**Hotel delivery robot with two compartments**

**Who needs it**
- Hotel groups that run and repair their own robots. Staff load orders at the desk; the robot finds the room, and the guest unlocks one compartment at a screen.

**Goals**
- Two separately locked compartments, opening and closing by themselves. Each takes a box 250 wide, 250 deep, 200 mm high, and 15 kg; 30 kg in all.
- Moving closures reach at most 150 mm ahead of the cabinet, and turn back on meeting a hand.
- Without power, compartments stay locked, but staff can open them.
- Screen centre 850 to 1,050 mm high.

**Travel**
- 1 m/s fully loaded; 10 degree ramps; 10 mm thresholds; 30 mm lift gaps.
- Stops within 0.5 m, and avoids people and stair edges.
- The stop button works without software. One person can push away a dead robot.

**Limits**
- 550 wide, 600 long, 1,100 mm high; 60 kg empty.
- 100 N by hand, down on an open closure, level on the top or into the screen, does no damage; the push doesn't tip it.
- Indoors, 5 to 40 °C, mopped floors. A spilt 0.3 litre drink stays in its compartment.

**Power**
- 8 hours between charges.
- Existing dock: two level sprung electrodes, 105 and 140 mm above the floor, standing 10 mm out of its face; 6 A.
- Existing chargers: M12 T-coded plug, IEC 61076-2-111.

**Upkeep**
- Hand tools only; battery changed in 10 minutes.

**Business**
- 2,000 a year; works cost up to EUR 2,500.
- We have sheet-metal, machining and assembly shops, with regular suppliers of castings, forgings, mouldings, rubber, profiles, springs, electronics, coatings and standard parts.

## Design

Directions: x across, y along the travel, z up from the floor. The doors face -y.

**1. What the loads come to**
- I allow 50 kg empty, so 80 kg full, or 785 N.
- A 10 degree ramp pulls with 785 × sin 10° = 136 N. On 165 mm wheels that is 11.2 N m for the pair.
- 100 N on the top acts 840 mm above the floor. It governs stability; the ramp governs the drive.

**2. Bays one over the other**
- Side by side, two 250 mm boxes and about 98 mm of frame and skin make 598 mm, over the width limit. Stacked, they fit a cabinet 464 wide.
- The upper bay's door gear is the lower one's turned over about z = 551. Two door skins and two inner panels thus serve four doors, which halves those moulds. The cost aim decides this.

**3. Doors that step aside**
- A drawer must come out at least 250 mm to take the box from above. A plain hinged half-door sweeps about 230 mm. Both break the 150 mm limit.
- Each door therefore hangs on a 58 mm crank and a 116 mm guide link. It turns only 74 degrees while the crank turns 190, and moves back along the side. It reaches about 110 mm ahead in mid-stroke and 79 mm when open.
- The link pivots stand in the sills and leave 279 mm between them.
- 100 N on an open door's free corner acts 124 mm from the shaft: 12.4 N m. Bearings 282 mm apart take 44 N each. The 9.5 mm stainless shaft sees about 70 MPa at its flats.

**4. Moving and locking them**
- A 20 rpm, 0.6 N m gearmotor and a 2:1 belt give about 1.1 N m and a 3.2 s stroke. That is 19 N at the crank's eye. Accelerating a door of about 0.5 kg takes some 0.1 N; the rest is for friction.
- The gears run backward, and the board limits and reads the current, so a blocked door can reverse.
- One deadbolt a bay catches both doors. A 4 N solenoid draws the 18 g bolt. Without power it stays shot; a pull ring behind the screwed back cover releases it.

**5. Keeping the driven wheels on the floor**
- Two driven wheels turn the robot on the spot; four casters steady it. On a rigid base the middle wheels would hang about 16 mm clear at the foot of the ramp.
- Wheels pressed by springs alone need 136 / 0.42 = 324 N on damp stone. That leaves the casters 166 N of an empty robot's 490 N, and it nods under braking.
- So each wheel shares a steel rocker with its leading caster, and payload adds grip. The pin lies 110 mm ahead of the axle and 70 mm behind the caster.
- A spring over each axle adds 5.9 N/mm × 22.26 mm = 131 N. With the weight over the axle, the pins carry (785 - 262) × 182 / 292 = 326 N, and the wheels 262 + 326 × 70 / 180 = 389 N.
- The plunger stops after 2 mm, so the spring can't drive a nod on.
- Hub motors save a gearbox and leave the middle free for the battery. They give 13 N m rated against 11.2, and 1.2 m/s at 140 rpm.
- Rolling straight across a 30 mm gap, the 75 mm casters sink 3 mm. Their wheels are 32 mm wide: turned along the gap, one rests on its edge and sinks no further, where a 25 mm wheel could fall in. They swing 2 mm clear of the skirt. Each is rated at 60 kg.

**6. Stopping and pushing**
- Spring-applied brakes give 16 N m, against 11.2 on the ramp. On a level, dry floor they stop the full robot from 1.2 m/s in about 0.30 m: 194 N on 80 kg.
- The stop button cuts the drive relay and the driver's enable, and lets the brakes close. A twist-lock handle frees both by cable, and its switch keeps the drive off.

**7. Frame and skin**
- A 4.76 mm steel deck joins running gear and cabinet. Folded sheets above it need no tools of their own, unlike castings; that again serves the cost.
- Floor and drive plates are steel. Side frames, back plate and roof are aluminium, to keep weight low down.
- Four slim pillars leave a 30 mm slot for the lidar. The nearest stand behind it, so it sees a little over 200 degrees.
- The side frames hold each ABS side panel by screws in one round hole and three upright slots. From 22 to 40 °C the longer end grows about 0.4 mm more than the frame, within the 1 mm end gap.

**8. Sensing and spills**
- Lidar, two depth cameras and ultrasonic heads watch for people. The floor camera must find stairs at speed. The four cliff sensors see an edge only about 100 mm before the leading casters reach it, and stopping from 1 m/s takes 80 / (2 × 194) = 0.21 m. Safety edges in the bumpers are the last resort, at creeping speed.
- A soft dam stands 20 mm above each liner's floor, 13 mm clear of the links. On a 10 degree ramp, 0.3 litre stands √(2 × 300,000 × tan 10° / 366) = 17 mm deep across the liner's 366 mm; a 5 mm dam would hold it only on the level. A foot bonded to the floor keeps the dam upright when boxes pass over it. Dams round the openings below and a cover over the base board deal with what escapes.

**9. Supply and wiring**
- The battery holds 25.6 V × 15 Ah = 384 Wh, for an average of 48 W.
- Leads rise behind the side panels. No wire enters a door, and one plug serves the cap. Wheel and battery leads have slack. On the boards, different voltages have different plugs.

**Making**
- Shells, doors and liners: injection-moulded ABS, drafted; most outer shells painted.
- Bumpers: moulded EPDM.
- Frame, chassis and brackets: laser cut and bent.
- Rockers: laser cut from plate, then milled and reamed where pin, axle and caster sit.
- Cranks and rocker forks: sawn from extrusions and milled.
- Pins, posts and contact studs: turned. Pillars: sawn bar with tapped ends.
- Springs: coiled, zinc flake coated.
- Bought: hub motors, casters, gearmotors, belts, latches, brake release, bearings, battery, computers, sensors, touchscreen and fasteners. The three boards are our own layout.

**Assembly and service**
1. Fit trailing casters, cliff sensors and spacers to the chassis.
2. Hang the rockers under the deck; screw the deck to the spacers.
3. Lower the base shell over it; add stop button and bumpers.
4. Build each door-drive unit on the bench; stack units, side frames and middle shelf.
5. Fit side panels, cap and doors.
6. Fit lidar, driver, computer and battery from below.
7. Fit splash cover, apron, liners, back plate, back cover and cap tray.

The apron opens after two screws, for the lower belts and boards. Gearmotors lift out through windows under or over the liners. Four screws free the battery tray, which comes out downwards. Each workshop therefore gets a locking lift stand: the robot rolls onto it, its brakes hold it, and the tray comes down through a window between the wheels.

Spare screens come bonded into their bezels; with the cap off, six screws change one. The tool kit has M5 draw bolts for the bushes: 3 N m gives 3 / (0.2 × 0.005) = 3,000 N, and I expect the largest bush to need about 700 N.

**Check against the brief**
- Boxes: met; 279 mm clear width, 277 deep behind the dam's foot, about 236 high, and 220 over the dam. Under the upper bay's link pivots, height is about 205.
- 15 kg a bay, 30 kg in all: to be tested; running gear sized for it.
- Door reach: met, about 110 mm. Turning back from a hand: to be tested.
- Separate locks: met, one deadbolt a bay. Doors opening and closing by themselves: to be tested.
- Locked without power: met, by deadbolt. Opened by staff: the pull ring draws the bolt; pulling the flush doors open by hand is to be tested.
- Screen height: met, 937 mm.
- Size: met with the doors shut; 497 wide, 533 long, 971 high. Missed for width while a pair of doors moves or stands open: it spans about 610 mm in mid-stroke and 568 mm when open.
- Mass: to be tested; estimated 50 kg.
- 1 m/s: met by motor rating, 1.2 m/s; missed down the ramp, where the controller must keep to 0.7 m/s.
- Ramp: 13 N m rated exceeds 11.2, but that leaves out rolling resistance, and at the 89 kg planned below, the slope alone takes 12.5. The motors' heating on the longest ramp must be worked out; grip to be tested. Standing full and facing down needs a friction of about 0.4, close to damp stone.
- 10 mm threshold: to be tested. I expect it to stick at 15 mm on damp stone, the price of the forward pin.
- Lift gap: to be tested. Straight across, the drop is 3 mm; a caster turned along the gap has 1 mm over on each side, and its 6 mm edge radii let it sink 2.7 mm. If it wedges there, it needs a wider wheel.
- Stopping in 0.5 m: to be tested on the level; 0.30 m worked out. Missed when full at 1 m/s down the ramp, where the brakes need 80 / (2 × (194 - 136)) = 0.69 m. The controller must therefore keep to 0.7 m/s down the ramps on its map: 0.69 × 0.7² = 0.34 m on a dry floor.
- People and stairs: to be tested. The controller must hold the robot to a creep when it moves doors first or the floor camera fails.
- Stop without software: met by the circuit. Pushing a dead robot: the release handle frees the wheels; the push needed is to be tested.
- 100 N without damage: to be tested on door, cap and screen.
- 100 N without tipping: missed. Empty, I expect about 70 N from the side and 80 N toward the doors. Widening to the limit adds only 490 × 26 / 840 = 15 N. From the door side it already gives by a degree at about 35 N.
- Temperature and mopped floors: to be tested.
- Spill: met at rest, on the level and, with no box in the bay, on a 10 degree ramp, where 0.3 litre stands 17 mm deep behind the 20 mm dam. Missed on the ramp with a 250 mm box against the dam's foot: 116 × 20² / (2 × tan 10°) leaves room for 0.13 litre beside the box, and there is 0.05 in front of it, 0.18 in all. To be tested on the move.
- 8 hours: missed as the battery ages; at 80% it gives 384 × 0.8 / 48 = 6.4 h. New, it gives 384 / 48 = 8.0 h, to be tested.
- Dock and charger: met. Contacts at 105 and 140 mm touch before the bumper does; the socket is M12 T-coded.
- Hand tools: open for the battery, which also needs the lift stand; met for boards, motors and belts; for the screen, changed with its bezel; and for pressed bushes, with the draw bolts. Battery in 10 minutes, on the lift stand: to be tested.
- Works cost: not costed; to be worked out for 2,000 a year before release. Shared door moulds and the folded frame serve it.

**To do next**

The model below has none of this yet. All of it holds up its release.
1. Tipping: take base and casters out to 550 mm, lengthen the base toward the doors so that the trailing casters can move that way, and add 9 kg low down: (70 + 15) × 59 / 50 = 100 N from the side. That leaves nothing over, and 59 kg is only 1 under the limit, on an estimate. So weigh the robot, test the push, and check drive and brakes again at 89 kg full; if weight or push fails, ask the buyer for more mass or width.
2. Damp ramp: fit softer tyres, as the 9 kg adds more pull than grip. Test them at 89 kg full, standing and braking; the result may lower the downhill speed further. From 0.7 m/s down the ramp the brakes then need 89 × 0.7² / (2 × (194 - 152)) = 0.52 m, so set the limit to 0.6 m/s, which takes 0.38 m on a dry floor.
3. Running time: find room for a 20 Ah pack, part of the 9 kg. Aged to 80%, it gives 512 × 0.8 / 48 = 8.5 h. The 48 W is an estimate, so measure it over a shift before choosing the pack.
4. Ask the buyer: may the doors pass 550 mm while it stands, may it go down ramps at 0.6 m/s, and may workshops use a lift stand? To keep 1 m/s, the brakes need (152 + 89) × 0.0825 = 19.9 N m, and tyres that grip to match.
5. Spill beside a box: lay an absorbent mat in each liner for the 0.12 litre that the dam can't hold on the ramp, and test it there with a full box.

design.py (build123d, millimetres) builds the pieces and their assembly, and ends with product, the parts list, where each made piece names the folder of its shop programs. Its other words: bodies: what moves as one, the first standing still; joins: how the copies of a body hold; joints: a tree, each at 0 in the pose drawn; stops: copies that meet at the end of a range; loops: pins that close a linkage; couples: gears, screws, belts and cables; followers: pushed along until they touch; rolls: how it runs on the floor; springs: their two ends; cables: drawn only; order: each copy with the way it comes from, and how far; show: about six seconds of the product at work; along: threaded on before the wire is fixed; carries: the load of its use; yearly: how many are made in a year; spec: the ratings, loads, sizes and flows of such a product; drives: what moves each axis; tools: tool points with their payload. Part 1 of 4:

FILE: design.py
"""Hotel delivery robot: a differential-drive base, two bays with four powered doors, and a touchscreen.

The front is the side with the doors (-y). The robot travels the other way, lidar first, and turns round to present them.
"""

import contextlib
import functools
import math

from build123d import *


TOP, SIDE, FRONT = Plane.XY, Plane.YZ, Plane.XZ  # sketches in (x, y), (y, z) and (x, z); FRONT rises toward -y
WALL, THIN = 3, 2.5  # walls of large and of small mouldings
DRAFT, LEAD_IN = 1, 0.4
SEAM, END_GAP = 0.3, 1  # half the gap between two shells; room over and under the side panels, which grow with warmth

# Cabinet
HALF, FACE_Y, CORNER = 232, -207, 58
MID_Z = 551  # the upper bay is the lower one turned over about this height
SILL_Z = 292  # lower edge of the door opening
CAP_Z = 832
JAMB_Y, JAMB_R, PANEL_Y = -169, 23, -180  # door opening, and the seam between side panel and apron or brow
RAKE = 10  # the side panels' rear edges and windows lean by this
RAKE_Y, WINDOW_RAKE_Y = 66, 3  # where these two lines reach the cap
PANEL_RIM_X = 216
WINDOW_Y, WINDOWS_Z, BEVEL, BEVEL_X = -115, ((388, 580), (615, 780)), 8, 225
INSET_STEP_X, INSET_FLOOR_X = 211, 206
BACK_HALF, BACK_Y, BACK_R, BACK_Z = 215, 192, 56, 296
TRIM_X, TRIM_Y, TRIM_Z = 224, 146, (385, 347)
SONAR_X, SONAR_Z, SONAR_D = 15.5, 240, 20
EDGE_BEVEL, RELIEF_X, RELIEF = 2.5, 150, 2  # the brow's lower edge, and the wider gap over the middle of the doors

# Base
BASE_HALF, BASE_END, BASE_R = 236, 254, 105
SKIRT_Z, BASE_SEAM_Z, SHOULDER_Z, BASE_TOP_Z = 39, 186, 198, 238
SLOT_Y, SLOT_Z = -80, 268  # front end and roof of the lidar's slot
FLARE = ((176, 1), (186, 1), (194, 0.98), (203, 0.86), (216, 0.56), (229, 0.27), (241, 0.07), (252, 0.005), (262, 0))  # height, share of the way from cabinet to base
BULGE_X, BULGE_Z, BULGE_R = 246, 86, 72
BAND_Z, BAND = 82, 2.5
BUMPER_Y, BUMPER_Z, BUMPER, EDGE_Z = 100, 65, 11, 48
BUMPER_SCREW, BUMPER_WELL_D = (116, 51), 9.5
STOP_Z, STOP_CUP_D = 148, 44
SOCKET_AT, DUST_CAP = (-15, 104), (23, 4.5)
SOCKET_FLANGE, M16_HOLE = (19, 2.5), 16.5  # an M12 power socket, T-coded to IEC 61076-2-111, on an M16 x 1.5 neck
CONTACTS_Z = (105, 140)
CORNER_SONAR_TURN, CORNER_SONAR_R, CORNER_SONAR_Z, CORNER_SONAR_LEAN = 48, 81, 218, 5

# Cap and screen
CAP_END, CAP_R, CREASE_Z, CAP_TOP_Z, CAP_BLEND = 242, 80, 846, 877, 18
CAP_TOP = (206, -174, 192, 34, 56)  # half width, front, rear and the radii of the flat top
HUMP = ((846, 137, -107, 236, 40), (864, 131, -92, 235, 40), (877, 123, -70, 233, 39), (887, 113, -30, 231, 37), (897, 102, 20, 229, 34), (904, 90, 65, 226, 30), (908, 72, 105, 221, 24))  # height, half width, front, rear, radius
PAD_Y, PAD_SIZE, POWER_Y, BUTTON_D = 201, (106, 30, 4), 152, 22
TRAY_Z = 823
SCREEN_AT, SCREEN_TILT = (0, -109, 937), 23.5
SCREEN = Plane(SCREEN_AT, (1, 0, 0), (0, -math.sin(math.radians(SCREEN_TILT)), math.cos(math.radians(SCREEN_TILT))))
GLASS, DISPLAY = (265, 161, 2), (234, 142, 13)
BEZEL_HALF, BEZEL_TOP, CHIN = 143, 88, (-137, -35)
CAMERA_Z, HOOD_Y, HOOD_Z, WINDOW_T = 845, -218, 856, 1.5
LENSES_X, LENS_Z, LENS_D = (-25, -4, 10, 25), CAMERA_Z - 1, 8
POWER_HOLE, BEZEL_SPRUE, BEZEL_SPRUE_HOLE = 22.5, (125, 0), 7  # the sprues of cap and bezel are drilled out where the button and the glass cover them

# Doors: a crank on an upright shaft and a guide link carry each one
DOOR_GAP, DOOR = 1.5, 20
SHAFT_AT, HINGE_AT = (202, -167), (147, -185)  # crank, as the door stands shut
PIVOT_AT, LINK_PIN_AT = (146, -163), (32, -186)  # guide link, likewise
SWEEP = 190  # of the shaft, from shut to open
CRANK_Z, CRANK_HIGH, ARM, HUB_D, EYE_D = 408, 94, 12, 20, 12
NECK, NECK_WIDE, EYE_TURN = 21, 7, 45  # the crank's arms bow round the side panel's edge; the eye lies so far round from the set screws
LINK_Z, LINK_T, LINK_WIDE, LINK_BOW = 315.7, 6.35, 9, 8
SHAFT_D, FLAT, PIN_D, BUSH_D, BUSH_FLANGE = 9.525, 4.1, 6, 7, 0.5
PIVOT_FOOT, PIVOT_NECK, END_PLAY, LINK_PLAY = 19.05, 11, 0.3, 0.6  # the link's play takes its plate's scatter and its coat
DOOR_STOP_AT, DOOR_STOP = (15, 301.5), (8, 3)  # a rubber foot that meets the sill
GRUBS_Z, TAPPED, DRILLED = (-18, 18), 12, 17  # set screws, and the depths of holes in the ends of rods
PANEL_BACK_Y = -196  # the inner panel's web, on which the brackets lie
RIBS_X, RIBS_Z = (8, 62, 116), (346, 358, 378, 428, 478, 528)
HINGE_SCREWS = tuple((HINGE_AT[0], CRANK_Z + z) for z in (-30, 30))
LUG_Z = 306.5  # underside of the link bracket's ear
LUG_SCREWS = tuple((LINK_PIN_AT[0] + x, 333) for x in (-11, 11))
LUG_SLOT = 2  # set from behind before the liners go in, with the door latched and held flush
SILL_Y, MOUTH_Y, SILL_SEAL, SEAL_FOOT = -183, -140, (390, 3, 23), (340, 12)  # the seal stands 20 above the liner's floor, and its foot lies on it
LINER_HALF, LINER_Y, LINER_DRAFT, LINER_SCREW = 186, 152, 0.5, (168, -92)

# Latches: in each bay one square deadbolt stands before a hook on both doors, and a solenoid draws it back
LATCH_Y, LATCH_CASE, LATCH_BACK, LATCH_SCREWS_X = -173.5, (26, 18, 41), 2.5, 19  # the case's middle lies so far behind the bolt
BOLT, BOLT_THROW, BOLT_PLAY, HOOK_WIDE = (16, 5), 8, 1.2, 6.5
PULL_Z, PULL = 470, (16, 10, 24)  # each latch's release cable ends in a ring behind the back cover; the holder's size

# Cabinet frame
SHEET, PLATE = 1.9, 4.76  # soft sheet is bent to an inner radius of one thickness
S355_BEND, CHASSIS_BEND = 3, 9  # inner radii of the drive plates, whose ears carry the doors, and of the chassis
TIE_LONG, TIES = 30, ((-55, -100), (55, -100))  # standoffs that join floor or roof to its drive plate
FLOOR_Z = SLOT_Z + TIE_LONG + SHEET
FRAME_X, FRAME_END, BACK_PLATE_Y = 200, 155, 158
LIP, LIP_HOLE, CLINCH_SHANK = 20, 12, 0.9  # flanges, the place of their screws, and how deep a clinch nut sits
LIPS_Y, SHELF_SCREWS_Y, BACK_PLATE_Z, BACK_SCREWS_Z = (-138, 128), (-124, 105), 326, (410, 692)
PANEL_BOSSES, TRIM_BOSSES = ((-95, 345), (-22, 480), (-95, 597), (22, 760)), ((15, 335), (115, 325))
PANEL_DATUM, PANEL_SLOT = PANEL_BOSSES[1], 3  # one round hole places a side panel; its other screws lie in upright slots
BACK_WELLS = tuple((x, z) for x in (-120, 120) for z in (352, 750))
PILLARS = tuple((s * x, y) for x, y in ((180, -102), (180, 100)) for s in (1, -1))
PILLAR_D = 15.875
FASCIA_Y, FASCIA_X, FASCIA_Z = -192, 150, SLOT_Z + LIP_HOLE  # the drive plates' front lip; the upper one carries the brow
APRON_SCREW, APRON_STANDOFF, APRON_TAB, APRON_HEAD_Z = (136, -195), 20, 8, SILL_Z - 0.2  # sunk in the apron's ledge, where the shut doors cover them
TRAY_BOSSES = ((-140, 211), (140, 211), (-221.5, 100), (221.5, 100))
SCREEN_FEET, SCREEN_BOSSES = ((-90, -140), (90, -140)), tuple((x, y) for x in (-123, 123) for y in (-50, 50))
CAP_SCREWS, CAP_SLIDE, KEY_STUD = ((-164, 211), (164, 211)), 10, (6, 2.1, 10, 2.5)  # the cap slides back into keyholes; a stud's neck and head, across and high
TOP_PLATE_Y, TOP_WINDOW = 226, (0, 55, 300, 220)
CAMERA, CAMERA_SCREWS = (68, 16, 27.5), ((-29.5, -177), (29.5, -177))
FLOOR_CAMERA_AT, FLOOR_CAMERA_DIP, FLOOR_CAMERA_SCREWS = (213, 831), 55, (16, 24)  # with a field of 58 degrees it sees the floor from 30 to 1600 ahead of the bumper
FLOOR_WINDOW_Y, FLOOR_WINDOW = 217, (76, 26)
SPEAKER_AT, SPEAKER = (-95, 210), (40, 20, 8)
CONNECTOR_AT, CONNECTOR = (172, 20), (24, 50, 14)
TRUNK_AT, GROMMET_AT, GROMMET_D = (216, -128), (62, -160), 20
CLIP, CLIP_Y, CLIPS_Z, WHEEL_CLIP = (20, 12, 19), -126, (360, 500, 720), (85, 72)
LAMP, LAMP_Y, LAMP_LEADS_Z, LAMP_GROMMET_D = (240, 10, 3), -152, (534, 790), 9

# Door drives. Belts and board lie on the plate's outer face, so they are changed with the apron or the cap off.
BELT_PITCH, BELT_TEETH, PULLEY_TEETH, BELT_TURN = 3, 90, (36, 18), 148
BELT_Z, BELT_WIDE, BELT_SLOT = 258.4, 6, 5
BLOCK_HIGH, BLOCK_FOOT, BLOCK_TURN, BLOCK_SCREWS = 5, 2.5, 50, ((-12.5, 0), (12.5, 0))
MOTOR_TURN, MOTOR_SCREWS = 110, tuple((x, y) for x in (-9, 24) for y in (-9, 9))
MOTOR_WINDOW = (116, -94, 64, 90)  # in floor and roof: with the liner out, a gearmotor lifts through it
FLAG_R, FLAG_Z, FLAG_SPAN, FLAG_LEAD, FLAG_HUB, SENSOR_SCREWS = 19, 278, 125, 4, 14, (29, 37)
CROSS_PIN, CROSS_PIN_Z = 2.5, 273.5
THRUST_WASHER, SHAFT_PLAY = (10, 16, 1), 0.1  # flag and washer hold a shaft between them, with this play each: the lower hangs on its flag, the upper on its washer
DOOR_BOARD, DOOR_BOARD_Y, BOARD_T, BOARD_LIFT, BOARD_EDGE = (84, 70), -124, 1.6, 10, 4.5

# Running gear. On each side a rocker joins the drive wheel to the leading caster, so the wheel's grip grows with the payload.
# Its pin lies low and far ahead: braking takes little load off the wheel, and the body stands on a long base.
# A preloaded spring over the axle presses the wheel down. Its plunger follows the rocker for only a degree, so it can't drive a nod on.
WHEEL_D, WHEEL_X, WHEEL_WIDE, AXLE_D, AXLE_FLAT, BRAKE_D = 165, 182, 46, 16, 7, 76
ROCKER_X, ROCKER_Y, ROCKER_Z, ROCKER_T = 146, 110, 105, 19.05
ROCKER_BOSS, ROCKER_BELLY, ROCKER_NOSE, AXLE_BOSS, CASTER_SEAT = 17, 20, 14, 18, 22
ROCKER_RANGE = (-6, 7)  # nose down and nose up; the foot of a 10 degree ramp asks for 6.6
ROCKER_PIN, ROCKER_GROOVE, GUIDE_D, GUIDE_FLANGE, ROCKER_PLAY = 12.7, (11, 7), 15.875, 1.6, 0.4
ROCKER_FACED, FACED_WIDE, MILL_STOCK = 18, 40, 0.5  # the rocker's width between the bushes and the fork's slot are both milled
FORK_LONG, FORK_CHEEK, FORK_WEB, FORK_THROAT, FORK_HOLES_Y, DOWEL, DOWEL_DEEP = 50, 16, 10, 24, 18, (5, 12), 9
BUFFER, BUFFER_ARMS, HORN = (25, 15), (-55, 41), 16
SPRING_WIRE, SPRING_D, SPRING_COILS, SPRING_FREE = 2.5, 19, 15, 90  # 5.9 N/mm, 131 N as fitted
PLUNGER, PLUNGER_HEAD, PLUNGER_THREAD, PLUNGER_RANGE = (10, 100), (22.3, 10), 26, (-2, 12)  # a flange bolt, head down; its nut is set so far off the bush
PLUNGER_BUSH, PLUNGER_BUSH_FLANGE = (12, 16), (18, 1)
BUSH_PRESS, BUSH_PLAY = 0.09, 0.05  # the bore of a guide or plunger bush closes by its press fit, and keeps this play
CASTER_D, CASTER_WIDE, CASTER_TRAIL, CASTER_HIGH, CASTER_STEM = 75, 32, 24, 100, (10, 30)  # wider than a lift's 30 mm gap
LEADING_Y, TRAILING_AT = 180, (152, -182)  # as far out as their swing clears the skirt

# Brake release: a handle in the base's rear shoulder lifts both brakes by two Bowden cables, and locks with a twist
RELEASE_AT, RELEASE_SCOOP, RELEASE_PULL, RELEASE_DEEP, RELEASE_GRIP = (-75, 208, 214), (30, 15, 50), 15, 48, (44, 11, 22)
LEVER_X, LEVER_R, CABLE_STOP_Y, BOWDEN_D, BOWDEN_BEND, BOWDEN_Y, BOWDEN_GROMMET_D = 166, 46, 24, 5, 40, -66, 14

# Base
CHASSIS_Z, CHASSIS_HALF, WELL_HALF, FINGER_X, WELL_Y, WING_Y, DECK_Z = 29, 172, 145, 116, 100, 228, 183
BAR_Y, BAR_Z, BOX_WINDOW_Z, STRIP_Y = 251, (52, 85), 60, (216, 226)  # the chassis's ends turn down behind the bumpers; a strip ties each wing's halves
SPACERS = ((-128, -208), (128, -208), (-104, 206), (104, 206))
CLIFF, CLIFF_AT, CLIFF_SCREWS_X, CLIFF_LEAN = (30, 12, 10), (96, 223), 11, 20
BATTERY, STRAP_WIDE, STRAP_SCREWS = (186, 150, 125), 70, tuple((x, y) for x in (-108, 108) for y in (-22, 22))
HATCH_SCREWS, BATTERY_PAD = tuple((x, y) for x in (-112, 112) for y in (-58, 58)), (4, 6)  # the pad as squeezed and free
DRIVER_Y, COMPUTER_Y, BOX_SCREWS = -166, 166, tuple((x, y) for x in (-84, 84) for y in (-30, 30))
BOX, DRIVER_HIGH, COMPUTER_HIGH = (150, 96), 35, 50
LIDAR_Y, LIDAR, LIDAR_SCREWS = 150, 60, ((-38, 0), (38, 0))
BASE_BOARD, BASE_BOARD_Y = (240, 84), -166
COVER_LIFT, HOOD_LIFT, COVER_STEP_X, COVER_STUD = 35, 45, -60, (4, 2.1, 7, 2)  # the cover steps up over the XT60 plugs, which stand 28 high and need 13 more for their leads' bend
BASE_SPRUE, SPRUE_FACE = (0, -58), (10, 0.3)  # the sprue is spot-faced off, and the wall stays shut
LIDAR_GAP, PILLAR_GAP, DAM = 2, 1, 5  # a dam round each opening in the base's top keeps out what is spilt there
BASE_SCREWS, BASE_WELLS = ((-190, -135), (190, -135)), ((-186, 140), (186, 140))

# Sockets: x and y on the boards; x and length on the battery's top and under driver and computer
BASE_SOCKETS = {"battery": (-96, 33), "drive": (-74, 33), "charge": (-52, 33), "dock": (-38, 33), "jack": (-24, 33), "gauge": (-11, 33), "stop": (10, 33), "drive bus": (25, 33), "computer": (42, 33), "brake -1": (57, 33), "brake 1": (70, 33),
                "front edge": (82, 33), "rear edge": (91, 33), "cliff 1": (61, 21), "cliff 2": (74, 21), "cliff 3": (86, 21), "cliff 4": (97, 21), "release": (-8, 22),
                "lower doors": (16, -33), "upper doors": (-58, -33), "screen": (104, -10), "sonar 1": (52, -33), "sonar -1": (38, -33)}
DOOR_SOCKETS = {"bus": (0, -27), "lamp": (24, 29), "latch": (-26, 28), "motor 1": (35, 10), "motor -1": (-35, 10), "shut 1": (22, -28), "shut -1": (-22, -28), "open 1": (33, -14), "open -1": (-33, -14)}
BATTERY_SOCKETS, BATTERY_SOCKETS_Y = {"battery": (-36, 17), "charge": (-10, 12), "gauge": (18, 12), "switch": (44, 9)}, -54
DRIVER_SOCKETS = {"motor -1": (-56, 14), "drive": (-30, 17), "drive bus": (25, 15), "motor 1": (56, 14)}
COMPUTER_SOCKETS = {"floor camera": (-62, 14), "door camera": (-45, 14), "sonar -1": (-24, 10), "lidar": (0, 12), "sonar 1": (24, 10), "computer": (42, 13), "network": (61, 16)}


def tan(angle):
    return math.tan(math.radians(angle))


def polar(at, radius, angle):
    return (at[0] + radius * math.cos(math.radians(angle)), at[1] + radius * math.sin(math.radians(angle)))


def bearing(a, b):
    return math.degrees(math.atan2(b[1] - a[1], b[0] - a[0]))


def over(z):
    """The height in the upper bay that answers to z in the lower."""
    return 2 * MID_Z - z


def raked(z, top=RAKE_Y):
    return top - (CAP_Z - z) * tan(RAKE)


def rectangle(u0, u1, v0, v1, r0=0, r1=None):
    """Corners with radius r0 at v0, and r1 at v1."""
    r1 = r0 if r1 is None else r1
    return [(u0, v0, r0), (u1, v0, r0), (u1, v1, r1), (u0, v1, r1)]


def both_sides(half):
    return [*half, *((-c[0], *c[1:]) for c in reversed(half))]


def outline(corners, inset=0):
    """The face within corners (u, v) or (u, v, radius), with every side moved inward by inset."""
    points = [Vector(*c[:2]) for c in corners]
    sense = math.copysign(1, sum(a.cross(b).Z for a, b in zip(points, points[1:] + points[:1])))
    bends = []
    for k, point in enumerate(points):
        a, b = (point - points[k - 1]).normalized(), (points[(k + 1) % len(points)] - point).normalized()
        point += Vector(-a.Y - b.Y, a.X + b.X) * (sense * inset / (1 + a.dot(b)))
        if len(corners[k]) < 3 or not corners[k][2]:
            bends.append([point])
            continue
        radius, half = max(corners[k][2] - inset * math.copysign(1, sense * a.cross(b).Z), 0.4), math.acos(a.dot(b)) / 2
        bends.append([point - a * radius * math.tan(half), point + (b - a).normalized() * radius * (1 / math.cos(half) - 1), point + b * radius * math.tan(half)])
    edges = []
    for bend, following in zip(bends, bends[1:] + bends[:1]):
        if len(bend) == 3:
            edges.append(Edge.make_three_point_arc(*bend))
        if (following[0] - bend[-1]).length > 1e-6:
            edges.append(Edge.make_line(bend[-1], following[0]))
    return Face(Wire(edges))


def lofted(plane, *levels, ruled=True):
    """A solid through levels (height, corners, inset) over the plane."""
    return Solid.make_loft([plane.offset(height) * outline(corners, inset).outer_wire() for height, corners, inset in levels], ruled)


def prism(plane, corners, start, end, inset=0, draft=0):
    """The outline drawn from start to end, narrowing by the draft."""
    if draft:
        return lofted(plane, (start, corners, inset), (end, corners, inset + abs(end - start) * tan(draft)))
    return Solid.extrude(plane.offset(start) * outline(corners, inset), plane.z_dir * (end - start))


def cone(plane, at, start, end, d, draft=0):
    """A round pin from start, where it is d across, to end; it widens by the draft."""
    foot = Plane(plane.from_local_coords((*at, start)), plane.x_dir, plane.z_dir * math.copysign(1, end - start))
    length = abs(end - start)
    return Solid.make_cone(d / 2, d / 2 + length * tan(draft), length, foot) if draft else Solid.make_cylinder(d / 2, length, foot)


def lead_in(plane, at, mouth, inward, d):
    """The chamfer at the mouth of a bore."""
    return cone(plane, at, mouth, mouth + inward * LEAD_IN, d + 2 * LEAD_IN, -45)


def turned(*profile):
    """A solid of revolution about z, from corners (radius, z)."""
    return Solid.revolve(FRONT * outline(profile), 360, Axis.Z)


def block(x0, x1, y0, y1, z0, z1):
    return Solid.make_box(x1 - x0, y1 - y0, z1 - z0, Plane((x0, y0, z0)))


def mirrored(piece):
    with BuildPart() as part:
        add(piece.mirror(Plane.YZ))
    return part.part


# The skin, from which the shells are cut


def cabinet_plan(share=0):
    half = HALF + share * (BASE_HALF - HALF)
    return rectangle(-half, half, FACE_Y - share * (BASE_END + FACE_Y), 260, CORNER + share * (BASE_R - CORNER), 0)


@functools.cache
def cabinet(inset=0):
    """Front and sides of the cabinet, which flare out to the base."""
    with BuildPart() as part:
        add(lofted(TOP, *((z - 0.4 * inset, cabinet_plan(share), inset) for z, share in FLARE), ruled=False))
        add(prism(TOP, cabinet_plan(), FLARE[-1][0] - 0.4 * inset, CAP_Z + 12, inset))
    return part.part


BASE_PLAN = rectangle(-BASE_HALF, BASE_HALF, -BASE_END, BASE_END, BASE_R)
BASE_DRAFT = 0.6


def base_inset(z):
    return (z - BASE_SEAM_Z) * tan(BASE_DRAFT)


@functools.cache
def base_body(inset=0):
    """The tub, with the sloping shoulder under the slot, the band above the bumper and the bulges over the wheels."""
    low = SKIRT_Z - 2 * inset
    crown = rectangle(14 - BASE_HALF, BASE_HALF - 14, -BASE_END, BASE_END - 30, BASE_R, BASE_R - 12)
    with BuildPart() as part:
        add(lofted(TOP, (low, BASE_PLAN, base_inset(low) + inset), (SHOULDER_Z - 0.3 * inset, BASE_PLAN, base_inset(SHOULDER_Z) + inset),
                   (BASE_TOP_Z - 3 - 0.6 * inset, crown, 1.1 * inset), (BASE_TOP_Z - inset, crown, 5 + 0.6 * inset)))
        add(prism(SIDE, [(-300, BASE_SEAM_Z - inset), (SLOT_Y + inset, BASE_SEAM_Z - inset), (SLOT_Y + inset + 1, 250), (-300, 250)], -300, 300), mode=Mode.SUBTRACT)
        band = lofted(TOP, (low, BASE_PLAN, base_inset(low) - BAND + inset), (BAND_Z - 3, BASE_PLAN, base_inset(BAND_Z) - BAND + inset), (BAND_Z + 2, BASE_PLAN, base_inset(BAND_Z) + 1.5 + inset))
        add(band & block(-300, 300, 0, 300, 0, 200))
        valance = lofted(SIDE, *((x - inset, both_sides([(BUMPER_Y + 3, 0), (BUMPER_Y - 3, z)]), inset) for x, z in ((BASE_HALF - 4, BUMPER_Z - 3), (BULGE_X - 0.6, BUMPER_Z - 12))))
        arch = rectangle(-BULGE_R - 1, BULGE_R + 1, -40, BULGE_Z + BULGE_R, 0, BULGE_R)
        arch = [(y * 1.06, z) if z < 0 else (y, z, r) for y, z, r in arch]
        bulge = lofted(SIDE, (BASE_HALF - 5 - inset, arch, -33), (BULGE_X - inset, arch, 0)) + valance
        bulge = bulge.rotate(Axis((BULGE_X, 0, BULGE_Z), (0, 1, 0)), -BASE_DRAFT) & block(200, 300, -200, 200, low, 200)
        add([bulge, bulge.mirror(Plane.YZ)])
    return part.part


CAP_PLAN = rectangle(-HALF, HALF, FACE_Y, CAP_END, CORNER, CAP_R)


@functools.cache
def cap_body(inset=0):
    """Upright band, bevel and flat top, with the hump behind the screen and the pad over the antenna."""
    half, front, rear, front_r, rear_r = CAP_TOP
    eaves = rectangle(-HALF - 1, HALF + 1, FACE_Y - 17, CAP_END + 1, CORNER + 10, CAP_R + 1)
    skirt = rectangle(-HALF - 6, HALF + 6, FACE_Y - 22, CAP_END + 6, CORNER + 10, CAP_R + 1)
    length, width, high = PAD_SIZE
    pad, crest = rectangle(-length / 2, length / 2, PAD_Y - width / 2, PAD_Y + width / 2, 12), HUMP[-1][0]
    with BuildPart() as part:
        add(lofted(TOP, (CAP_Z - 10, skirt, 0), (CREASE_Z - 1.5 - 0.5 * inset, eaves, 0.9 * inset), (CAP_TOP_Z - inset, rectangle(-half, half, front, rear, front_r, rear_r), 0.5 * inset)))
        fillet(part.faces().sort_by(Axis.Z)[-1].edges(), CAP_BLEND - inset)
        add(prism(TOP, CAP_PLAN, CAP_Z - inset, CAP_TOP_Z + 5, inset, DRAFT), mode=Mode.INTERSECT)
        add(lofted(TOP, *((z - inset, rectangle(-x, x, y0, y1, r), 0.8 * inset) for z, x, y0, y1, r in HUMP), ruled=False))
        add(lofted(TOP, (crest - 1 - inset, pad, 0.8 * inset), (crest + high - inset, pad, 2 + 0.8 * inset)))
    return part.part


def back_body(inset=0):
    plan = both_sides([(BACK_HALF + 1, -90), (BACK_HALF - 4, BACK_Y, BACK_R)])
    return prism(TOP, plan, BACK_Z - 20, CAP_Z + 20, inset)


def window(z0, z1):
    return [(WINDOW_Y - 2, z0, 13), (raked(z0, WINDOW_RAKE_Y), z0, 13), (raked(z1, WINDOW_RAKE_Y), z1, 13), (WINDOW_Y - 2, z1, 13)]


def door_opening():
    """What the doors take out of the skin, seen from the side."""
    return prism(SIDE, [(-270, SILL_Z - 1.4), (JAMB_Y, SILL_Z + 0.4, JAMB_R), (JAMB_Y, over(SILL_Z) - 0.4, JAMB_R), (-270, over(SILL_Z) + 1.4)], -260, 260)


def boss(plane, at, tip, root, d):
    return cone(plane, at, tip, root, d, 0.6)


def insert_hole(plane, at, mouth, floor, thread):
    """The seat of a heat-set insert, two diameters long, and the hole that cores out the boss under it."""
    return cone(plane, at, mouth, mouth + 2 * thread, thread + 1) + cored(plane, at, mouth + 2 * thread, floor, thread + 0.6)


def cored(plane, at, mouth, floor, d):
    """A moulded hole, which narrows from its mouth."""
    return cone(plane, at, mouth, floor, d, -0.55)


# Shells


def base_wall(z, end=-1):
    """The plane of the tub's outer face at the front (end -1) or the rear (1), facing outward."""
    lean = math.radians(BASE_DRAFT)
    return Plane((0, end * (BASE_END - base_inset(z)), z), (1, 0, 0), (0, end * math.cos(lean), math.sin(lean)))


def corner_sonar(side):
    """The back of the scoop in the shoulder at a rear corner, facing outward."""
    x, y = polar((BASE_HALF - BASE_R, BASE_END - BASE_R), CORNER_SONAR_R, CORNER_SONAR_TURN)
    dx, dy = polar((0, 0), 1, CORNER_SONAR_TURN)
    return Plane((side * x, y, CORNER_SONAR_Z), (-dy, side * dx, 0), (side * dx, dy, tan(CORNER_SONAR_LEAN)))


RELEASE = Plane(RELEASE_AT, (-1, 0, 0), (0, 1, tan(CORNER_SONAR_LEAN)))


def scoops(inset=0):
    """In the shoulder, open upward and draining outward: one for each corner sonar, and one for the brake release."""
    sizes = [*((corner_sonar(side), 11, 11, 30) for side in (1, -1)), (RELEASE, *RELEASE_SCOOP)]
    return [prism(plane, both_sides([(half, -low, 10), (half + 1.5, 30)]), -inset, deep, -inset, -10) for plane, half, low, deep in sizes]


def bumper_seat(side, end):
    """The plane of the tub's side at the screw in a bumper's end, facing outward."""
    (y, z), lean = BUMPER_SCREW, math.radians(BASE_DRAFT)
    return Plane((side * (BASE_HALF - base_inset(z) + BAND * (end > 0)), end * y, z), (0, 1, 0), (side * math.cos(lean), 0, math.sin(lean)))


def base_well(at, inset=0):
    return cone(TOP, at, DECK_Z + WALL - inset, BASE_TOP_Z + 1 - 0.6 * inset, 15 + 2 * inset, 2)


def stop_hole(reach=6):
    return cone(FRONT, (0, STOP_Z), BASE_END - 6, BASE_END + reach, STOP_CUP_D + 0.4, 1)


@functools.cache
def base_moulding():
    lidar_plan = rectangle(-LIDAR / 2, LIDAR / 2, LIDAR_Y - LIDAR / 2, LIDAR_Y + LIDAR / 2, 6)
    with BuildPart() as part:
        add(base_body())
        add(base_body(WALL), mode=Mode.SUBTRACT)
        add(prism(TOP, rectangle(-205, 205, SLOT_Y + 1.6, SLOT_Y + 4.8), BASE_TOP_Z - 1, SLOT_Z - 2, 0, DRAFT))  # shuts the slot's front end
        add([base_well(at, WALL) for at in BASE_WELLS])  # screw wells
        add([base_well(at) for at in BASE_WELLS], mode=Mode.SUBTRACT)
        add([scoop & base_body(1) for scoop in scoops(WALL)])
        add(scoops(), mode=Mode.SUBTRACT)
        add(prism(TOP, rectangle(-163, 163, -216, SLOT_Y - 8, 50, 10), DECK_Z - 2, BASE_SEAM_Z + 2), mode=Mode.SUBTRACT)  # over the base board
        add(prism(TOP, lidar_plan, BASE_TOP_Z - 1, BASE_TOP_Z + DAM, -LIDAR_GAP - THIN, DRAFT))
        add([boss(TOP, at, BASE_TOP_Z + DAM, BASE_TOP_Z - 1, PILLAR_D + 2 * (PILLAR_GAP + THIN)) for at in PILLARS if at[1] > SLOT_Y])
        add(prism(TOP, lidar_plan, BASE_TOP_Z + DAM + 1, BASE_TOP_Z - 5, -LIDAR_GAP, -DRAFT), mode=Mode.SUBTRACT)
        add([cone(TOP, at, BASE_TOP_Z + DAM + 1, DECK_Z - 2, PILLAR_D + 2 * PILLAR_GAP, 0.6 * (at[1] > SLOT_Y)) for at in PILLARS], mode=Mode.SUBTRACT)
        add([cone(TOP, at, DECK_Z - 2, BASE_SEAM_Z + 2, 5) for at in BASE_SCREWS + BASE_WELLS], mode=Mode.SUBTRACT)
        add(stop_hole(), mode=Mode.SUBTRACT)
    return part.part


def base_holes():
    """Plane and diameter of the holes that are drilled after moulding."""
    socket = base_wall(SOCKET_AT[1])
    return [(socket.shift_origin(socket.origin + (SOCKET_AT[0], 0, 0)), M16_HOLE), *((base_wall(z, 1), 5.2) for z in CONTACTS_Z), *((corner_sonar(s), SONAR_D - 2) for s in (1, -1)), (RELEASE, M16_HOLE),
            *((base_wall(EDGE_Z, end).offset(BAND * (end > 0)), 5) for end in (-1, 1)), *((bumper_seat(side, end), 4.5) for end in (-1, 1) for side in (1, -1))]


def make_base_shell():
    with BuildPart() as part:
        add(base_moulding())
        add([cone(plane, (0, 0), 3, -6, d) for plane, d in base_holes()], mode=Mode.SUBTRACT)
        add(cone(TOP, BASE_SPRUE, BASE_TOP_Z - SPRUE_FACE[1], BASE_TOP_Z + 1, SPRUE_FACE[0]), mode=Mode.SUBTRACT)
    return part.part


def bumper_body(end, inset=0):
    """The band round one end of the tub; with inset, the channel in it."""
    seat = -BAND * (end > 0)
    with BuildPart() as part:
        low, top, out = SKIRT_Z - inset, BUMPER_Z - inset, base_inset(SKIRT_Z) - BUMPER + inset
        add(lofted(TOP, (low, BASE_PLAN, out), (top - 7, BASE_PLAN, out + 0.4), (top - 2, BASE_PLAN, out + 1.6), (top, BASE_PLAN, out + 3.4 - 0.4 * inset)))
        add(lofted(TOP, *((z, BASE_PLAN, base_inset(z) + seat - 0.5 * inset) for z in (low - 1, top + 1))), mode=Mode.SUBTRACT)
        add(prism(TOP, rectangle(-300, 300, end * BUMPER_Y, end * 300), low - 1, top + 1, inset, 6), mode=Mode.INTERSECT)
    return part.part


def bumper_well(side, end, inset=0):
    return cone(bumper_seat(side, end), (0, 0), THIN - inset, 5 * BUMPER, BUMPER_WELL_D + 2 * inset, 1.5)


def bumper_pin(side, end):
    """The well for the screw in a bumper's end, with the hole in its floor."""
    return bumper_well(side, end) + cone(bumper_seat(side, end), (0, 0), -0.5, THIN + 1, 4.2, 1.5)


def bumper(end):
    with BuildPart() as part:
        add(bumper_body(end))
        add(bumper_body(end, THIN), mode=Mode.SUBTRACT)  # for the safety edge
        add([bumper_well(side, end, THIN) & bumper_body(end, 1) for side in (1, -1)])
        add([bumper_pin(side, end) for side in (1, -1)], mode=Mode.SUBTRACT)
        add(prism(FRONT, both_sides([(4, SKIRT_Z - 1), (3, EDGE_Z + 3)]), -end * (BASE_END - 2), -end * (BASE_END + BAND * (end > 0) + 3.6)), mode=Mode.SUBTRACT)  # for its lead
    return part.part


def make_front_bumper():
    return bumper(-1)


def make_rear_bumper():
    return bumper(1)


def make_stop_cup():
    with BuildPart() as part:
        r = STOP_CUP_D / 2
        add(turned((BUTTON_D / 2 + 0.15, -10), (r - 5, -10), (r - 2, 1), (r + 2.6, 1), (r + 3, 0.7), (r + 3, 0), (r, 0), (r - 0.1, -3), (r - 3.4, -12), (BUTTON_D / 2 + 0.15, -12)))
    return part.part


def fascia(z0, z1, inset=0):
    """The strip of skin between the side panels, seen from the side."""
    return prism(SIDE, [(PANEL_Y - SEAM, z0), (PANEL_Y - SEAM, z1), (-270, z1 - 0.8), (-270, z0 + 0.8)], -260, 260, inset)


def relief():
    """Widens the gap over the middle of the upper doors."""
    top = over(SILL_Z) + RELIEF
    return prism(FRONT, both_sides([(RELIEF_X + 6, top - 6), (RELIEF_X, top)]), -SILL_Y + 3.5, -FACE_Y + 5, 0, -DRAFT)


def ledge_room(upper, inset=WALL):
    """The hollow of apron or brow: all within the skin but the ledge along the door opening."""
    ledge = [(-270, SILL_Z - inset - 1.3), (SILL_Y - 3.5, SILL_Z - inset + 0.2), (SILL_Y - 3.5, SILL_Z + 30), (-270, SILL_Z + 30)]
    room = cabinet(inset) - prism(SIDE, [(y, over(z)) if upper else (y, z) for y, z in ledge], -260, 260)
    return room - prism(FRONT, both_sides([(RELIEF_X + 8, over(SILL_Z) - 3), (RELIEF_X + 1, over(SILL_Z) + RELIEF + inset)]), -SILL_Y + 3.5, -FACE_Y + 5, 0, -DRAFT) if upper else room


def edge_bevel():
    """What the bevel takes off the brow's lower edge, as far as that runs straight."""
    low = over(SILL_Z)
    return block(-260, 260, -270, JAMB_Y - JAMB_R, low - 1, low + EDGE_BEVEL + 0.5) - lofted(TOP, (low - 1, cabinet_plan(), EDGE_BEVEL + 1), (low + EDGE_BEVEL + 0.5, cabinet_plan(), -0.5))


APRON_SCREWS, APRON_SEAT_Z, COUNTERSINK = [(side * APRON_SCREW[0], APRON_SCREW[1]) for side in (1, -1)], SLOT_Z + APRON_STANDOFF, 8.96  # for ISO 10642 M4


def apron_moulding():
    with BuildPart() as part:
        add(cabinet() & fascia(BASE_SEAM_Z + END_GAP, SILL_Z + 10))
        add(door_opening(), mode=Mode.SUBTRACT)
        add(ledge_room(False), mode=Mode.SUBTRACT)
        add([prism(FRONT, rectangle(x - 5, x + 5, APRON_SEAT_Z, SILL_Z - 2), -FACE_Y - 1, -SILL_Y + 3.5, -0.1, 0.55) for x, _ in APRON_SCREWS])  # seats on the standoffs
        add([cone(FRONT, (x, SONAR_Z), -FACE_Y - 12, -FACE_Y + 12, SONAR_D + 3.6, 0.6) & cabinet(1) for x in (-SONAR_X, SONAR_X)])
        add([cone(FRONT, (x, SONAR_Z), -FACE_Y - 14, -FACE_Y + 20, SONAR_D + 0.1, 0.5) for x in (-SONAR_X, SONAR_X)], mode=Mode.SUBTRACT)
    return part.part


def make_apron():
    """The service cover of the lower belts and of both boards behind it. With the lower doors open, its two screws are undone from above."""
    with BuildPart() as part:
        add(apron_moulding())
        add([cone(TOP, at, APRON_SEAT_Z - 1, SILL_Z, 4.5) for at in APRON_SCREWS], mode=Mode.SUBTRACT)
        add([cone(TOP, at, APRON_HEAD_Z + 1, APRON_HEAD_Z - 3, COUNTERSINK + 2, -45) for at in APRON_SCREWS], mode=Mode.SUBTRACT)
    return part.part


def make_brow():
    screws = [(x, over(FASCIA_Z)) for x in (-FASCIA_X, FASCIA_X)]
    with BuildPart() as part:
        add(cabinet() & fascia(over(SILL_Z) - 10, CAP_Z - END_GAP))
        add([door_opening(), relief(), edge_bevel()], mode=Mode.SUBTRACT)
        add(ledge_room(True), mode=Mode.SUBTRACT)
        add([boss(FRONT, at, -FASCIA_Y + SHEET, -FACE_Y - 1, 9.5) for at in screws])
        add([insert_hole(FRONT, at, -FASCIA_Y + SHEET, -FACE_Y - THIN, 4) for at in screws], mode=Mode.SUBTRACT)
    return part.part


def panel_outline(reach=0):
    """The side panel; reach draws it on past the edges that have no rim."""
    front, low, top = PANEL_Y + SEAM - reach, BASE_SEAM_Z + END_GAP - reach, CAP_Z - END_GAP + reach
    return [(front, low), (SLOT_Y - SEAM, low), (SLOT_Y - SEAM, SLOT_Z - 4, 5), (raked(SLOT_Z) - 2, SLOT_Z - 2, 9), (raked(top), top), (front, top)]


def window_bevel(z0, z1, inset=0):
    return lofted(SIDE, (BEVEL_X, window(z0, z1), BEVEL - inset), (HALF + 0.7 - 0.6 * inset, window(z0, z1), -0.8 - 0.3 * inset))


def jamb():
    """What the doors take out of a side panel."""
    return lofted(SIDE, *((x, rectangle(-270, JAMB_Y, SILL_Z + 0.4, over(SILL_Z) - 0.4, JAMB_R), k) for x, k in ((214, 0), (HALF - 5.5, -0.2), (HALF + 1, -3))))


def panel_prism():
    return prism(SIDE, panel_outline(), PANEL_RIM_X, BASE_HALF + 2, 0, 0.6)


@functools.cache
def make_side_panel_right():
    with BuildPart() as part:
        add(cabinet() & panel_prism())
        add(cabinet(WALL) & prism(SIDE, panel_outline(8), PANEL_RIM_X - 1, BASE_HALF + 2, THIN, 0.6), mode=Mode.SUBTRACT)
        add(jamb(), mode=Mode.SUBTRACT)
        add([window_bevel(*z, 3.6) for z in WINDOWS_Z])
        add([window_bevel(*z) for z in WINDOWS_Z], mode=Mode.SUBTRACT)
        add([boss(SIDE, at, FRAME_X + SHEET, HALF - 1, 8) for at in PANEL_BOSSES])
        add([cored(SIDE, at, FRAME_X, HALF - WALL, 3.5) for at in PANEL_BOSSES], mode=Mode.SUBTRACT)
    return part.part


def make_side_panel_left():
    return mirrored(make_side_panel_right())


def inset_pocket(z0, z1, wall=0):
    steps = ((INSET_FLOOR_X - wall, 6), (INSET_STEP_X - 0.6 - wall, 5.6), (INSET_STEP_X - wall, 2), (BEVEL_X + 0.5 - 0.6 * wall, 0))
    return lofted(SIDE, *((x, window(z0, z1), BEVEL + inset - wall) for x, inset in steps))


def make_window_inset_right():
    with BuildPart() as part:
        with BuildSketch(SIDE.offset(BEVEL_X - 2)):
            add(outline(window(WINDOWS_Z[0][0], WINDOWS_Z[1][1]), 1))
            with Locations(PANEL_BOSSES[2]):
                Circle(5, mode=Mode.SUBTRACT)
        extrude(amount=2)
        add([inset_pocket(*z, 2) for z in WINDOWS_Z])
        add([inset_pocket(*z) for z in WINDOWS_Z], mode=Mode.SUBTRACT)
    return part.part


def make_window_inset_left():
    return mirrored(make_window_inset_right())


TRIM_OUTLINE = [(raked(SLOT_Z + 2) + 0.6, SLOT_Z + 2), (TRIM_Y, SLOT_Z + 2, 5), (TRIM_Y, TRIM_Z[1], 12), (raked(TRIM_Z[0]) + 0.6, TRIM_Z[0])]


def trim_body(inset=0):
    return lofted(SIDE, (BACK_HALF + 0.5 - inset, TRIM_OUTLINE, inset), (TRIM_X - 2 - 0.6 * inset, TRIM_OUTLINE, inset + 0.3), (TRIM_X - inset, TRIM_OUTLINE, 2 + 0.6 * inset))


def make_trim_right():
    with BuildPart() as part:
        add(trim_body())
        add(trim_body(THIN), mode=Mode.SUBTRACT)
        add([boss(SIDE, at, FRAME_X + SHEET, TRIM_X - 1, 8) for at in TRIM_BOSSES])
        add([cored(SIDE, at, FRAME_X, TRIM_X - THIN, 3.5) for at in TRIM_BOSSES], mode=Mode.SUBTRACT)
    return part.part


def make_trim_left():
    return mirrored(make_trim_right())


# The back cover's edges run on behind the side panels and the trims
BACK_OUTLINE = [(raked(372) - 12, 372), (TRIM_Y - 16, 338), (TRIM_Y - 6, BACK_Z), (BACK_Y + 5, BACK_Z + 0.6), (BACK_Y + 5, CAP_Z - 4), (raked(CAP_Z) - 12, CAP_Z - 2.6)]


def back_well(at, inset=0):
    return cone(FRONT, at, -BACK_PLATE_Y - SHEET - WALL + inset, -BACK_Y - 1 + 0.7 * inset, 12 + 2 * inset, 2)


def make_back_cover():
    with BuildPart() as part:
        add(back_body())
        add(back_body(WALL), mode=Mode.SUBTRACT)
        add(prism(SIDE, BACK_OUTLINE, -260, 260), mode=Mode.INTERSECT)
        add([back_well(at, WALL) for at in BACK_WELLS])
        add([back_well(at) for at in BACK_WELLS], mode=Mode.SUBTRACT)
        add([cone(FRONT, at, -BACK_PLATE_Y, -BACK_Y, 4.8) for at in BACK_WELLS], mode=Mode.SUBTRACT)
    return part.part


DECK_TOP_Z = over(SLOT_Z)  # upper face of the upper drive plate, on which the cap stands


def camera_notch():
    return prism(FRONT, both_sides([(37, CAP_Z - 4), (36, CAMERA_Z + 8)]), -FACE_Y - 6, -FACE_Y + 2)


def cap_moulding():
    with BuildPart() as part:
        add(cap_body())
        add(cap_body(WALL), mode=Mode.SUBTRACT)
        posts = [boss(TOP, at, DECK_TOP_Z, HUMP[-1][0], 10.5) for at in PILLARS + CAP_SCREWS] + [boss(TOP, at, DECK_TOP_Z, CAP_TOP_Z, 9) for at in TRAY_BOSSES]
        add([post & cap_body(1) for post in posts])
        add([insert_hole(TOP, at, DECK_TOP_Z, CAP_TOP_Z, thread) & cap_body(WALL) for places, thread in ((PILLARS + CAP_SCREWS, 5), (TRAY_BOSSES, 4)) for at in places], mode=Mode.SUBTRACT)
        add([cone(TOP, at, CAP_TOP_Z - 5, CAP_TOP_Z + 1, 4.8) for at in SCREEN_FEET], mode=Mode.SUBTRACT)
        add(cone(TOP, (0, SCREEN_FEET[0][1]), CAP_TOP_Z - 5, CAP_TOP_Z + 1, 24), mode=Mode.SUBTRACT)  # for the screen's leads
        add(camera_notch(), mode=Mode.SUBTRACT)
    return part.part


def make_cap():
    with BuildPart() as part:
        add(cap_moulding())
        add(cone(TOP, (0, POWER_Y), HUMP[-1][0] - 5, HUMP[-1][0] + 1, POWER_HOLE), mode=Mode.SUBTRACT)
    return part.part


def tray_body(inset=0):
    plan = rectangle(-HALF, HALF, RAKE_Y - 40, CAP_END, 0, CAP_R)
    return lofted(TOP, (TRAY_Z + inset, plan, 6 + 0.6 * inset), (TRAY_Z + 5 + 0.4 * inset, plan, 0.8 + inset), (CAP_Z - SEAM + inset, plan, 0.7 + inset))


def tray_well(at, inset=0):
    return cone(TOP, at, DECK_TOP_Z - THIN + inset, TRAY_Z - 1 + inset, 10 + 2 * inset, 2)


def make_cap_tray():
    with BuildPart() as part:
        add(tray_body())
        add(tray_body(THIN), mode=Mode.SUBTRACT)
        add([tray_well(at, THIN) & tray_body(DECK_TOP_Z - CAP_Z + SEAM) for at in TRAY_BOSSES])
        add([tray_well(at) for at in TRAY_BOSSES], mode=Mode.SUBTRACT)
        add([cone(TOP, at, TRAY_Z, CAP_Z + 4, 4.8) for at in TRAY_BOSSES], mode=Mode.SUBTRACT)
        add(back_body(-0.6), mode=Mode.SUBTRACT)
        add(prism(SIDE, [(0, TRAY_Z - 5), (RAKE_Y + 0.2, TRAY_Z - 5), (RAKE_Y + 0.8, CAP_Z + 5), (0, CAP_Z + 5)], -260, 260), mode=Mode.SUBTRACT)
        with BuildSketch(TOP.offset(TRAY_Z - 1)):  # loudspeaker grille
            with Locations(SPEAKER_AT), GridLocations(5, 0, 5, 1):
                SlotOverall(16, 2.2, rotation=90)
            with Locations((0, FLOOR_WINDOW_Y)):  # for the floor camera
                RectangleRounded(*FLOOR_WINDOW, 3)
        extrude(amount=THIN + 2, mode=Mode.SUBTRACT)
    return part.part


def make_floor_window():
    """Bonded under the cap's tray."""
    with BuildPart() as part:
        with BuildSketch():
            RectangleRounded(FLOOR_WINDOW[0] + 8, FLOOR_WINDOW[1] + 8, 6)
        extrude(amount=WINDOW_T)
    return part.part


# The screen's pieces are drawn on the glass: x across, y up the slope

BEZEL_EDGE = [(-150, -40), (-96, -18, 60), (100, -9), (100, -70), (-150, -70)]  # all below the bezel's rim


def bezel_body(inset=0):
    chin_y, chin_z = CHIN
    side = [(chin_y - 4.5, chin_z - 10), (chin_y + 16, 0, 48), (BEZEL_TOP + 9, 0), (BEZEL_TOP + 9, chin_z - 10)]
    with BuildPart() as part:
        add(prism(SIDE, side, -160, 160, inset))
        add(prism(TOP, rectangle(-BEZEL_HALF - 1, BEZEL_HALF + 1, chin_y - 3, BEZEL_TOP + 1.5, 34, 11), chin_z - 3, 2, inset, 2), mode=Mode.INTERSECT)
        if inset < 1:
            face = part.faces().sort_by(Axis.Z)[-1]
            fillet(face.edges().sort_by(Axis.Y)[1:], 3)
    return part.part


HOOD_OUTLINE = both_sides([(41, CAP_Z + SEAM, 4), (45.5, HOOD_Z, 2)])


def chin_notch():
    """Room for the camera's hood."""
    return SCREEN.location.inverse() * prism(FRONT, both_sides([(46.8, CAP_Z), (46, HOOD_Z + 0.5, 2)]), -FACE_Y - 2, -HOOD_Y + 8)


def bezel_moulding():
    with BuildPart() as part:
        add(bezel_body())
        add(bezel_body(THIN), mode=Mode.SUBTRACT)
        add(prism(SIDE, BEZEL_EDGE, -160, 160), mode=Mode.SUBTRACT)
        with BuildSketch(TOP.offset(-GLASS[2] - THIN)):
            RectangleRounded(GLASS[0] + 5, GLASS[1] + 5, 5)
        extrude(amount=GLASS[2] + 0.5)
        with BuildSketch():
            RectangleRounded(GLASS[0] + 0.6, GLASS[1] + 0.6, 3.3)
        extrude(amount=-GLASS[2], mode=Mode.SUBTRACT)
        with BuildSketch():
            RectangleRounded(DISPLAY[0] + 2, DISPLAY[1] + 2, 2)
        extrude(amount=-8, mode=Mode.SUBTRACT)
        add([boss(TOP, at, -17, -3, 6) for at in SCREEN_BOSSES])
        add([cored(TOP, at, -18, -4.5, 2.4) for at in SCREEN_BOSSES], mode=Mode.SUBTRACT)
        add(chin_notch(), mode=Mode.SUBTRACT)
    return part.part


def make_screen_bezel():
    with BuildPart() as part:
        add(bezel_moulding())
        add(cone(TOP, BEZEL_SPRUE, 1, -8, BEZEL_SPRUE_HOLE), mode=Mode.SUBTRACT)
    return part.part


def on_screen(y, z):
    return tuple(SCREEN.to_local_coords(Vector(0, y, z)))[1:]

def screen_back_body(inset=0):
    side = [(BEZEL_TOP - 2.5, 10), (BEZEL_TOP - 5, -22, 8), on_screen(-108, CAP_TOP_Z), on_screen(CAP_TOP[1] - 1, CAP_TOP_Z), (-106, -29), (-108, 10)]
    with BuildPart() as part:
        add(prism(SIDE, side, -160, 160, inset))
        add(prism(TOP, rectangle(-BEZEL_HALF + 3.5, BEZEL_HALF - 3.5, -130, BEZEL_TOP - 3, 0, 9), -8 + inset, -60, inset, 5), mode=Mode.INTERSECT)
    return part.part


def screen_well(at, inset=0):
    return cone(TOP, at, -19.5 + inset, -60, 7 + 2 * inset, 1)


def screen_back_holes():
    return [(SCREEN.location.inverse() * Pos(x, y, CAP_TOP_Z), d) for (x, y), d in (*((at, 4.8) for at in SCREEN_FEET), ((0, SCREEN_FEET[0][1]), 24))]


def screen_back_moulding():
    with BuildPart() as part:
        add(screen_back_body())
        add(screen_back_body(THIN), mode=Mode.SUBTRACT)
        add([screen_well(at, THIN) & screen_back_body(1) for at in SCREEN_BOSSES])
        add([*(screen_well(at) for at in SCREEN_BOSSES), *(cone(TOP, at, -16, -21, 3.4) for at in SCREEN_BOSSES)], mode=Mode.SUBTRACT)
    return part.part


def make_screen_back():
    with BuildPart() as part:
        add(screen_back_moulding())
        add([cone(Plane(at), (0, 0), -1, 4, d) for at, d in screen_back_holes()], mode=Mode.SUBTRACT)
    return part.part


CAMERA_WINDOW = both_sides([(36, CAMERA_Z - 7, 2), (39.5, CAMERA_Z + 8.5, 2)])


def make_camera_hood():
    with BuildPart() as part:
        add(prism(FRONT, HOOD_OUTLINE, -FACE_Y - 0.5, -HOOD_Y, 0, DRAFT))
        add(prism(TOP, CAP_PLAN, CAP_Z, CAP_TOP_Z, 0, DRAFT), mode=Mode.SUBTRACT)
        add(prism(FRONT, HOOD_OUTLINE, -FACE_Y - 1, -HOOD_Y - 3.5, 2, DRAFT), mode=Mode.SUBTRACT)
        add(prism(FRONT, CAMERA_WINDOW, -HOOD_Y - WINDOW_T, -HOOD_Y + 1, -0.15), mode=Mode.SUBTRACT)
        add(prism(FRONT, CAMERA_WINDOW, -HOOD_Y - 5, -HOOD_Y, 1.5), mode=Mode.SUBTRACT)
    return part.part


def make_camera_window():
    """Three lenses look through apertures; the fourth sees infrared, which the window passes."""
    with BuildPart() as part:
        with BuildSketch():
            add(outline(CAMERA_WINDOW))
            with Locations(*((x, LENS_Z) for x in LENSES_X[:3])):
                Circle(LENS_D / 2, mode=Mode.SUBTRACT)
        extrude(amount=WINDOW_T)
    return part.part


# Doors, drawn shut at the lower right. Turned over, the same pieces make the upper left.

DOOR_Z = (SILL_Z + DOOR_GAP, MID_Z - DOOR_GAP / 2)
DOOR_OUTLINE = rectangle(DOOR_GAP / 2, HALF + 20, *DOOR_Z)


def door_plan(inset=0):
    return prism(TOP, cabinet_plan(), SILL_Z - 10, MID_Z + 10, inset)


DOOR_STEP_Y = JAMB_Y - JAMB_R - 1  # where the door's round corner begins


def door_side():
    """The door seen from the side: it wraps the corner, and its round lower corner follows the jamb's at an even gap."""
    low, edge = DOOR_Z[0], JAMB_Y - DOOR_GAP
    return prism(SIDE, [(-230, low - 2), (DOOR_STEP_Y, low - 2), (DOOR_STEP_Y, low + 0.4), (edge, low + 1.8, JAMB_R - DOOR_GAP), (edge, DOOR_Z[1] + 2), (-230, DOOR_Z[1] + 2)], -10, 260)


def door_rim_cut():
    """The rims are 20 deep, and step down to 12 from the hinge on."""
    return prism(TOP, [(-10, FACE_Y + DOOR), (HINGE_AT[0] - 20, FACE_Y + DOOR), (HINGE_AT[0] - 14, FACE_Y + 12), (260, FACE_Y + 12), (260, 0), (-10, 0)], SILL_Z - 5, MID_Z + 5)


def door_prism():
    return prism(FRONT, DOOR_OUTLINE, -JAMB_Y - 1, -FACE_Y + 1, -0.2, 0.6)


@functools.cache
def make_door_skin_a():
    with BuildPart() as part:
        add(door_plan() & door_prism())
        add(door_side(), mode=Mode.INTERSECT)
        add([door_plan(WALL) & prism(FRONT, DOOR_OUTLINE, -JAMB_Y - 2, -FACE_Y + 1, THIN - 0.2, 0.6), door_plan(WALL) & door_rim_cut()], mode=Mode.SUBTRACT)
    return part.part


def make_door_skin_b():
    return mirrored(make_door_skin_a())


PANEL_OUTLINE = rectangle(DOOR_GAP / 2 + 2.8, HALF - CORNER - 1, DOOR_Z[0] + 2.85, DOOR_Z[1] - 2.85, 4)  # three of the skin's rims place it


DOOR_STOP_Y = SILL_Y - DOOR_STOP[1] + 0.3


def stop_boss(inset=0):
    return boss(FRONT, DOOR_STOP_AT, inset - DOOR_STOP_Y, 1 + inset - PANEL_BACK_Y, DOOR_STOP[0] + 0.6 - 2 * inset)


@functools.cache
def make_door_panel_a():
    rib_top, web = -(FACE_Y + DOOR - 1), -PANEL_BACK_Y
    with BuildPart() as part:
        add(prism(FRONT, PANEL_OUTLINE, -FACE_Y - WALL, web, 0, DRAFT))
        add(prism(FRONT, PANEL_OUTLINE, -FACE_Y, web + 2, 2.3, DRAFT), mode=Mode.SUBTRACT)
        add([prism(FRONT, rectangle(x - 0.75, x + 0.75, RIBS_Z[0] - 0.5, DOOR_Z[1] - 6), web, rib_top, 0, DRAFT) for x in RIBS_X])
        add([prism(FRONT, rectangle(RIBS_X[0], RIBS_X[-1], z - 0.75, z + 0.75), web, rib_top + 0.5, 0, DRAFT) for z in RIBS_Z])
        add([stop_boss(), *(boss(FRONT, at, web + 7.5, web + 1, 9) for at in HINGE_SCREWS + LUG_SCREWS)])
        add([stop_boss(1.8), *(cone(FRONT, at, web - 1, web + 9, 5) for at in HINGE_SCREWS + LUG_SCREWS)], mode=Mode.SUBTRACT)
    return part.part


def make_door_panel_b():
    return mirrored(make_door_panel_a())


# Bays

LINER_HIGH = MID_Z - SHEET / 2 - FLOOR_Z - 2.6
LINER_DEEP = LINER_Y - MOUTH_Y
LINER_FLOOR = Plane((0, 0, 0), (1, 0, 0), (0, -math.sin(math.radians(LINER_DRAFT)), math.cos(math.radians(LINER_DRAFT))))


def liner_body(inset=0):
    """Drawn from the middle of the floor's front edge. The side walls flare at the mouth."""
    rows = ((-inset, 9 + inset, 0), (3, 5.5, 0), (8, 2.2, 0), (14, 0.6, 0), (22, 0, 0), (LINER_DEEP - 8, 0, 0), (LINER_DEEP - 2.5 - 0.7 * inset, 0, 2.3 - 0.3 * inset), (LINER_DEEP - inset, 0, 8 - inset))
    return lofted(FRONT, *((-y, rectangle(-LINER_HALF - flare, LINER_HALF + flare, 0, LINER_HIGH, 12), inset + corner + y * tan(LINER_DRAFT)) for y, flare, corner in rows))


def liner_moulding():
    with BuildPart() as part:
        add(liner_body())
        add(liner_body(WALL), mode=Mode.SUBTRACT)
        groove = Solid.make_loft([LINER_FLOOR * FRONT.offset(-y) * outline([(-w, WALL - 1), (w, WALL - 1), (w + 1, WALL + 0.5), (-w - 1, WALL + 0.5)]).outer_wire() for y, w in ((-1, 1.2), (LINER_DEEP - 12, 0.6))], True)
        add(groove, mode=Mode.SUBTRACT)  # for a divider
    return part.part


def liner_holes():
    return [(s * LINER_SCREW[0], LINER_SCREW[1] - MOUTH_Y) for s in (1, -1)]


def make_liner():
    with BuildPart() as part:
        add(liner_moulding())
        add([cone(LINER_FLOOR, at, -1, WALL + 1, 4.5) for at in liner_holes()], mode=Mode.SUBTRACT)
    return part.part


SILL_OUTLINE = both_sides([(214, SILL_Y, 14), (214, MOUTH_Y - SHEET - 0.5, 2)])
SILL_TOP_Z = FLOOR_Z + WALL
BOLT_OUTLINE = rectangle(-BOLT[0] / 2, BOLT[0] / 2, LATCH_Y - BOLT[1] / 2, LATCH_Y + BOLT[1] / 2, 0.5)
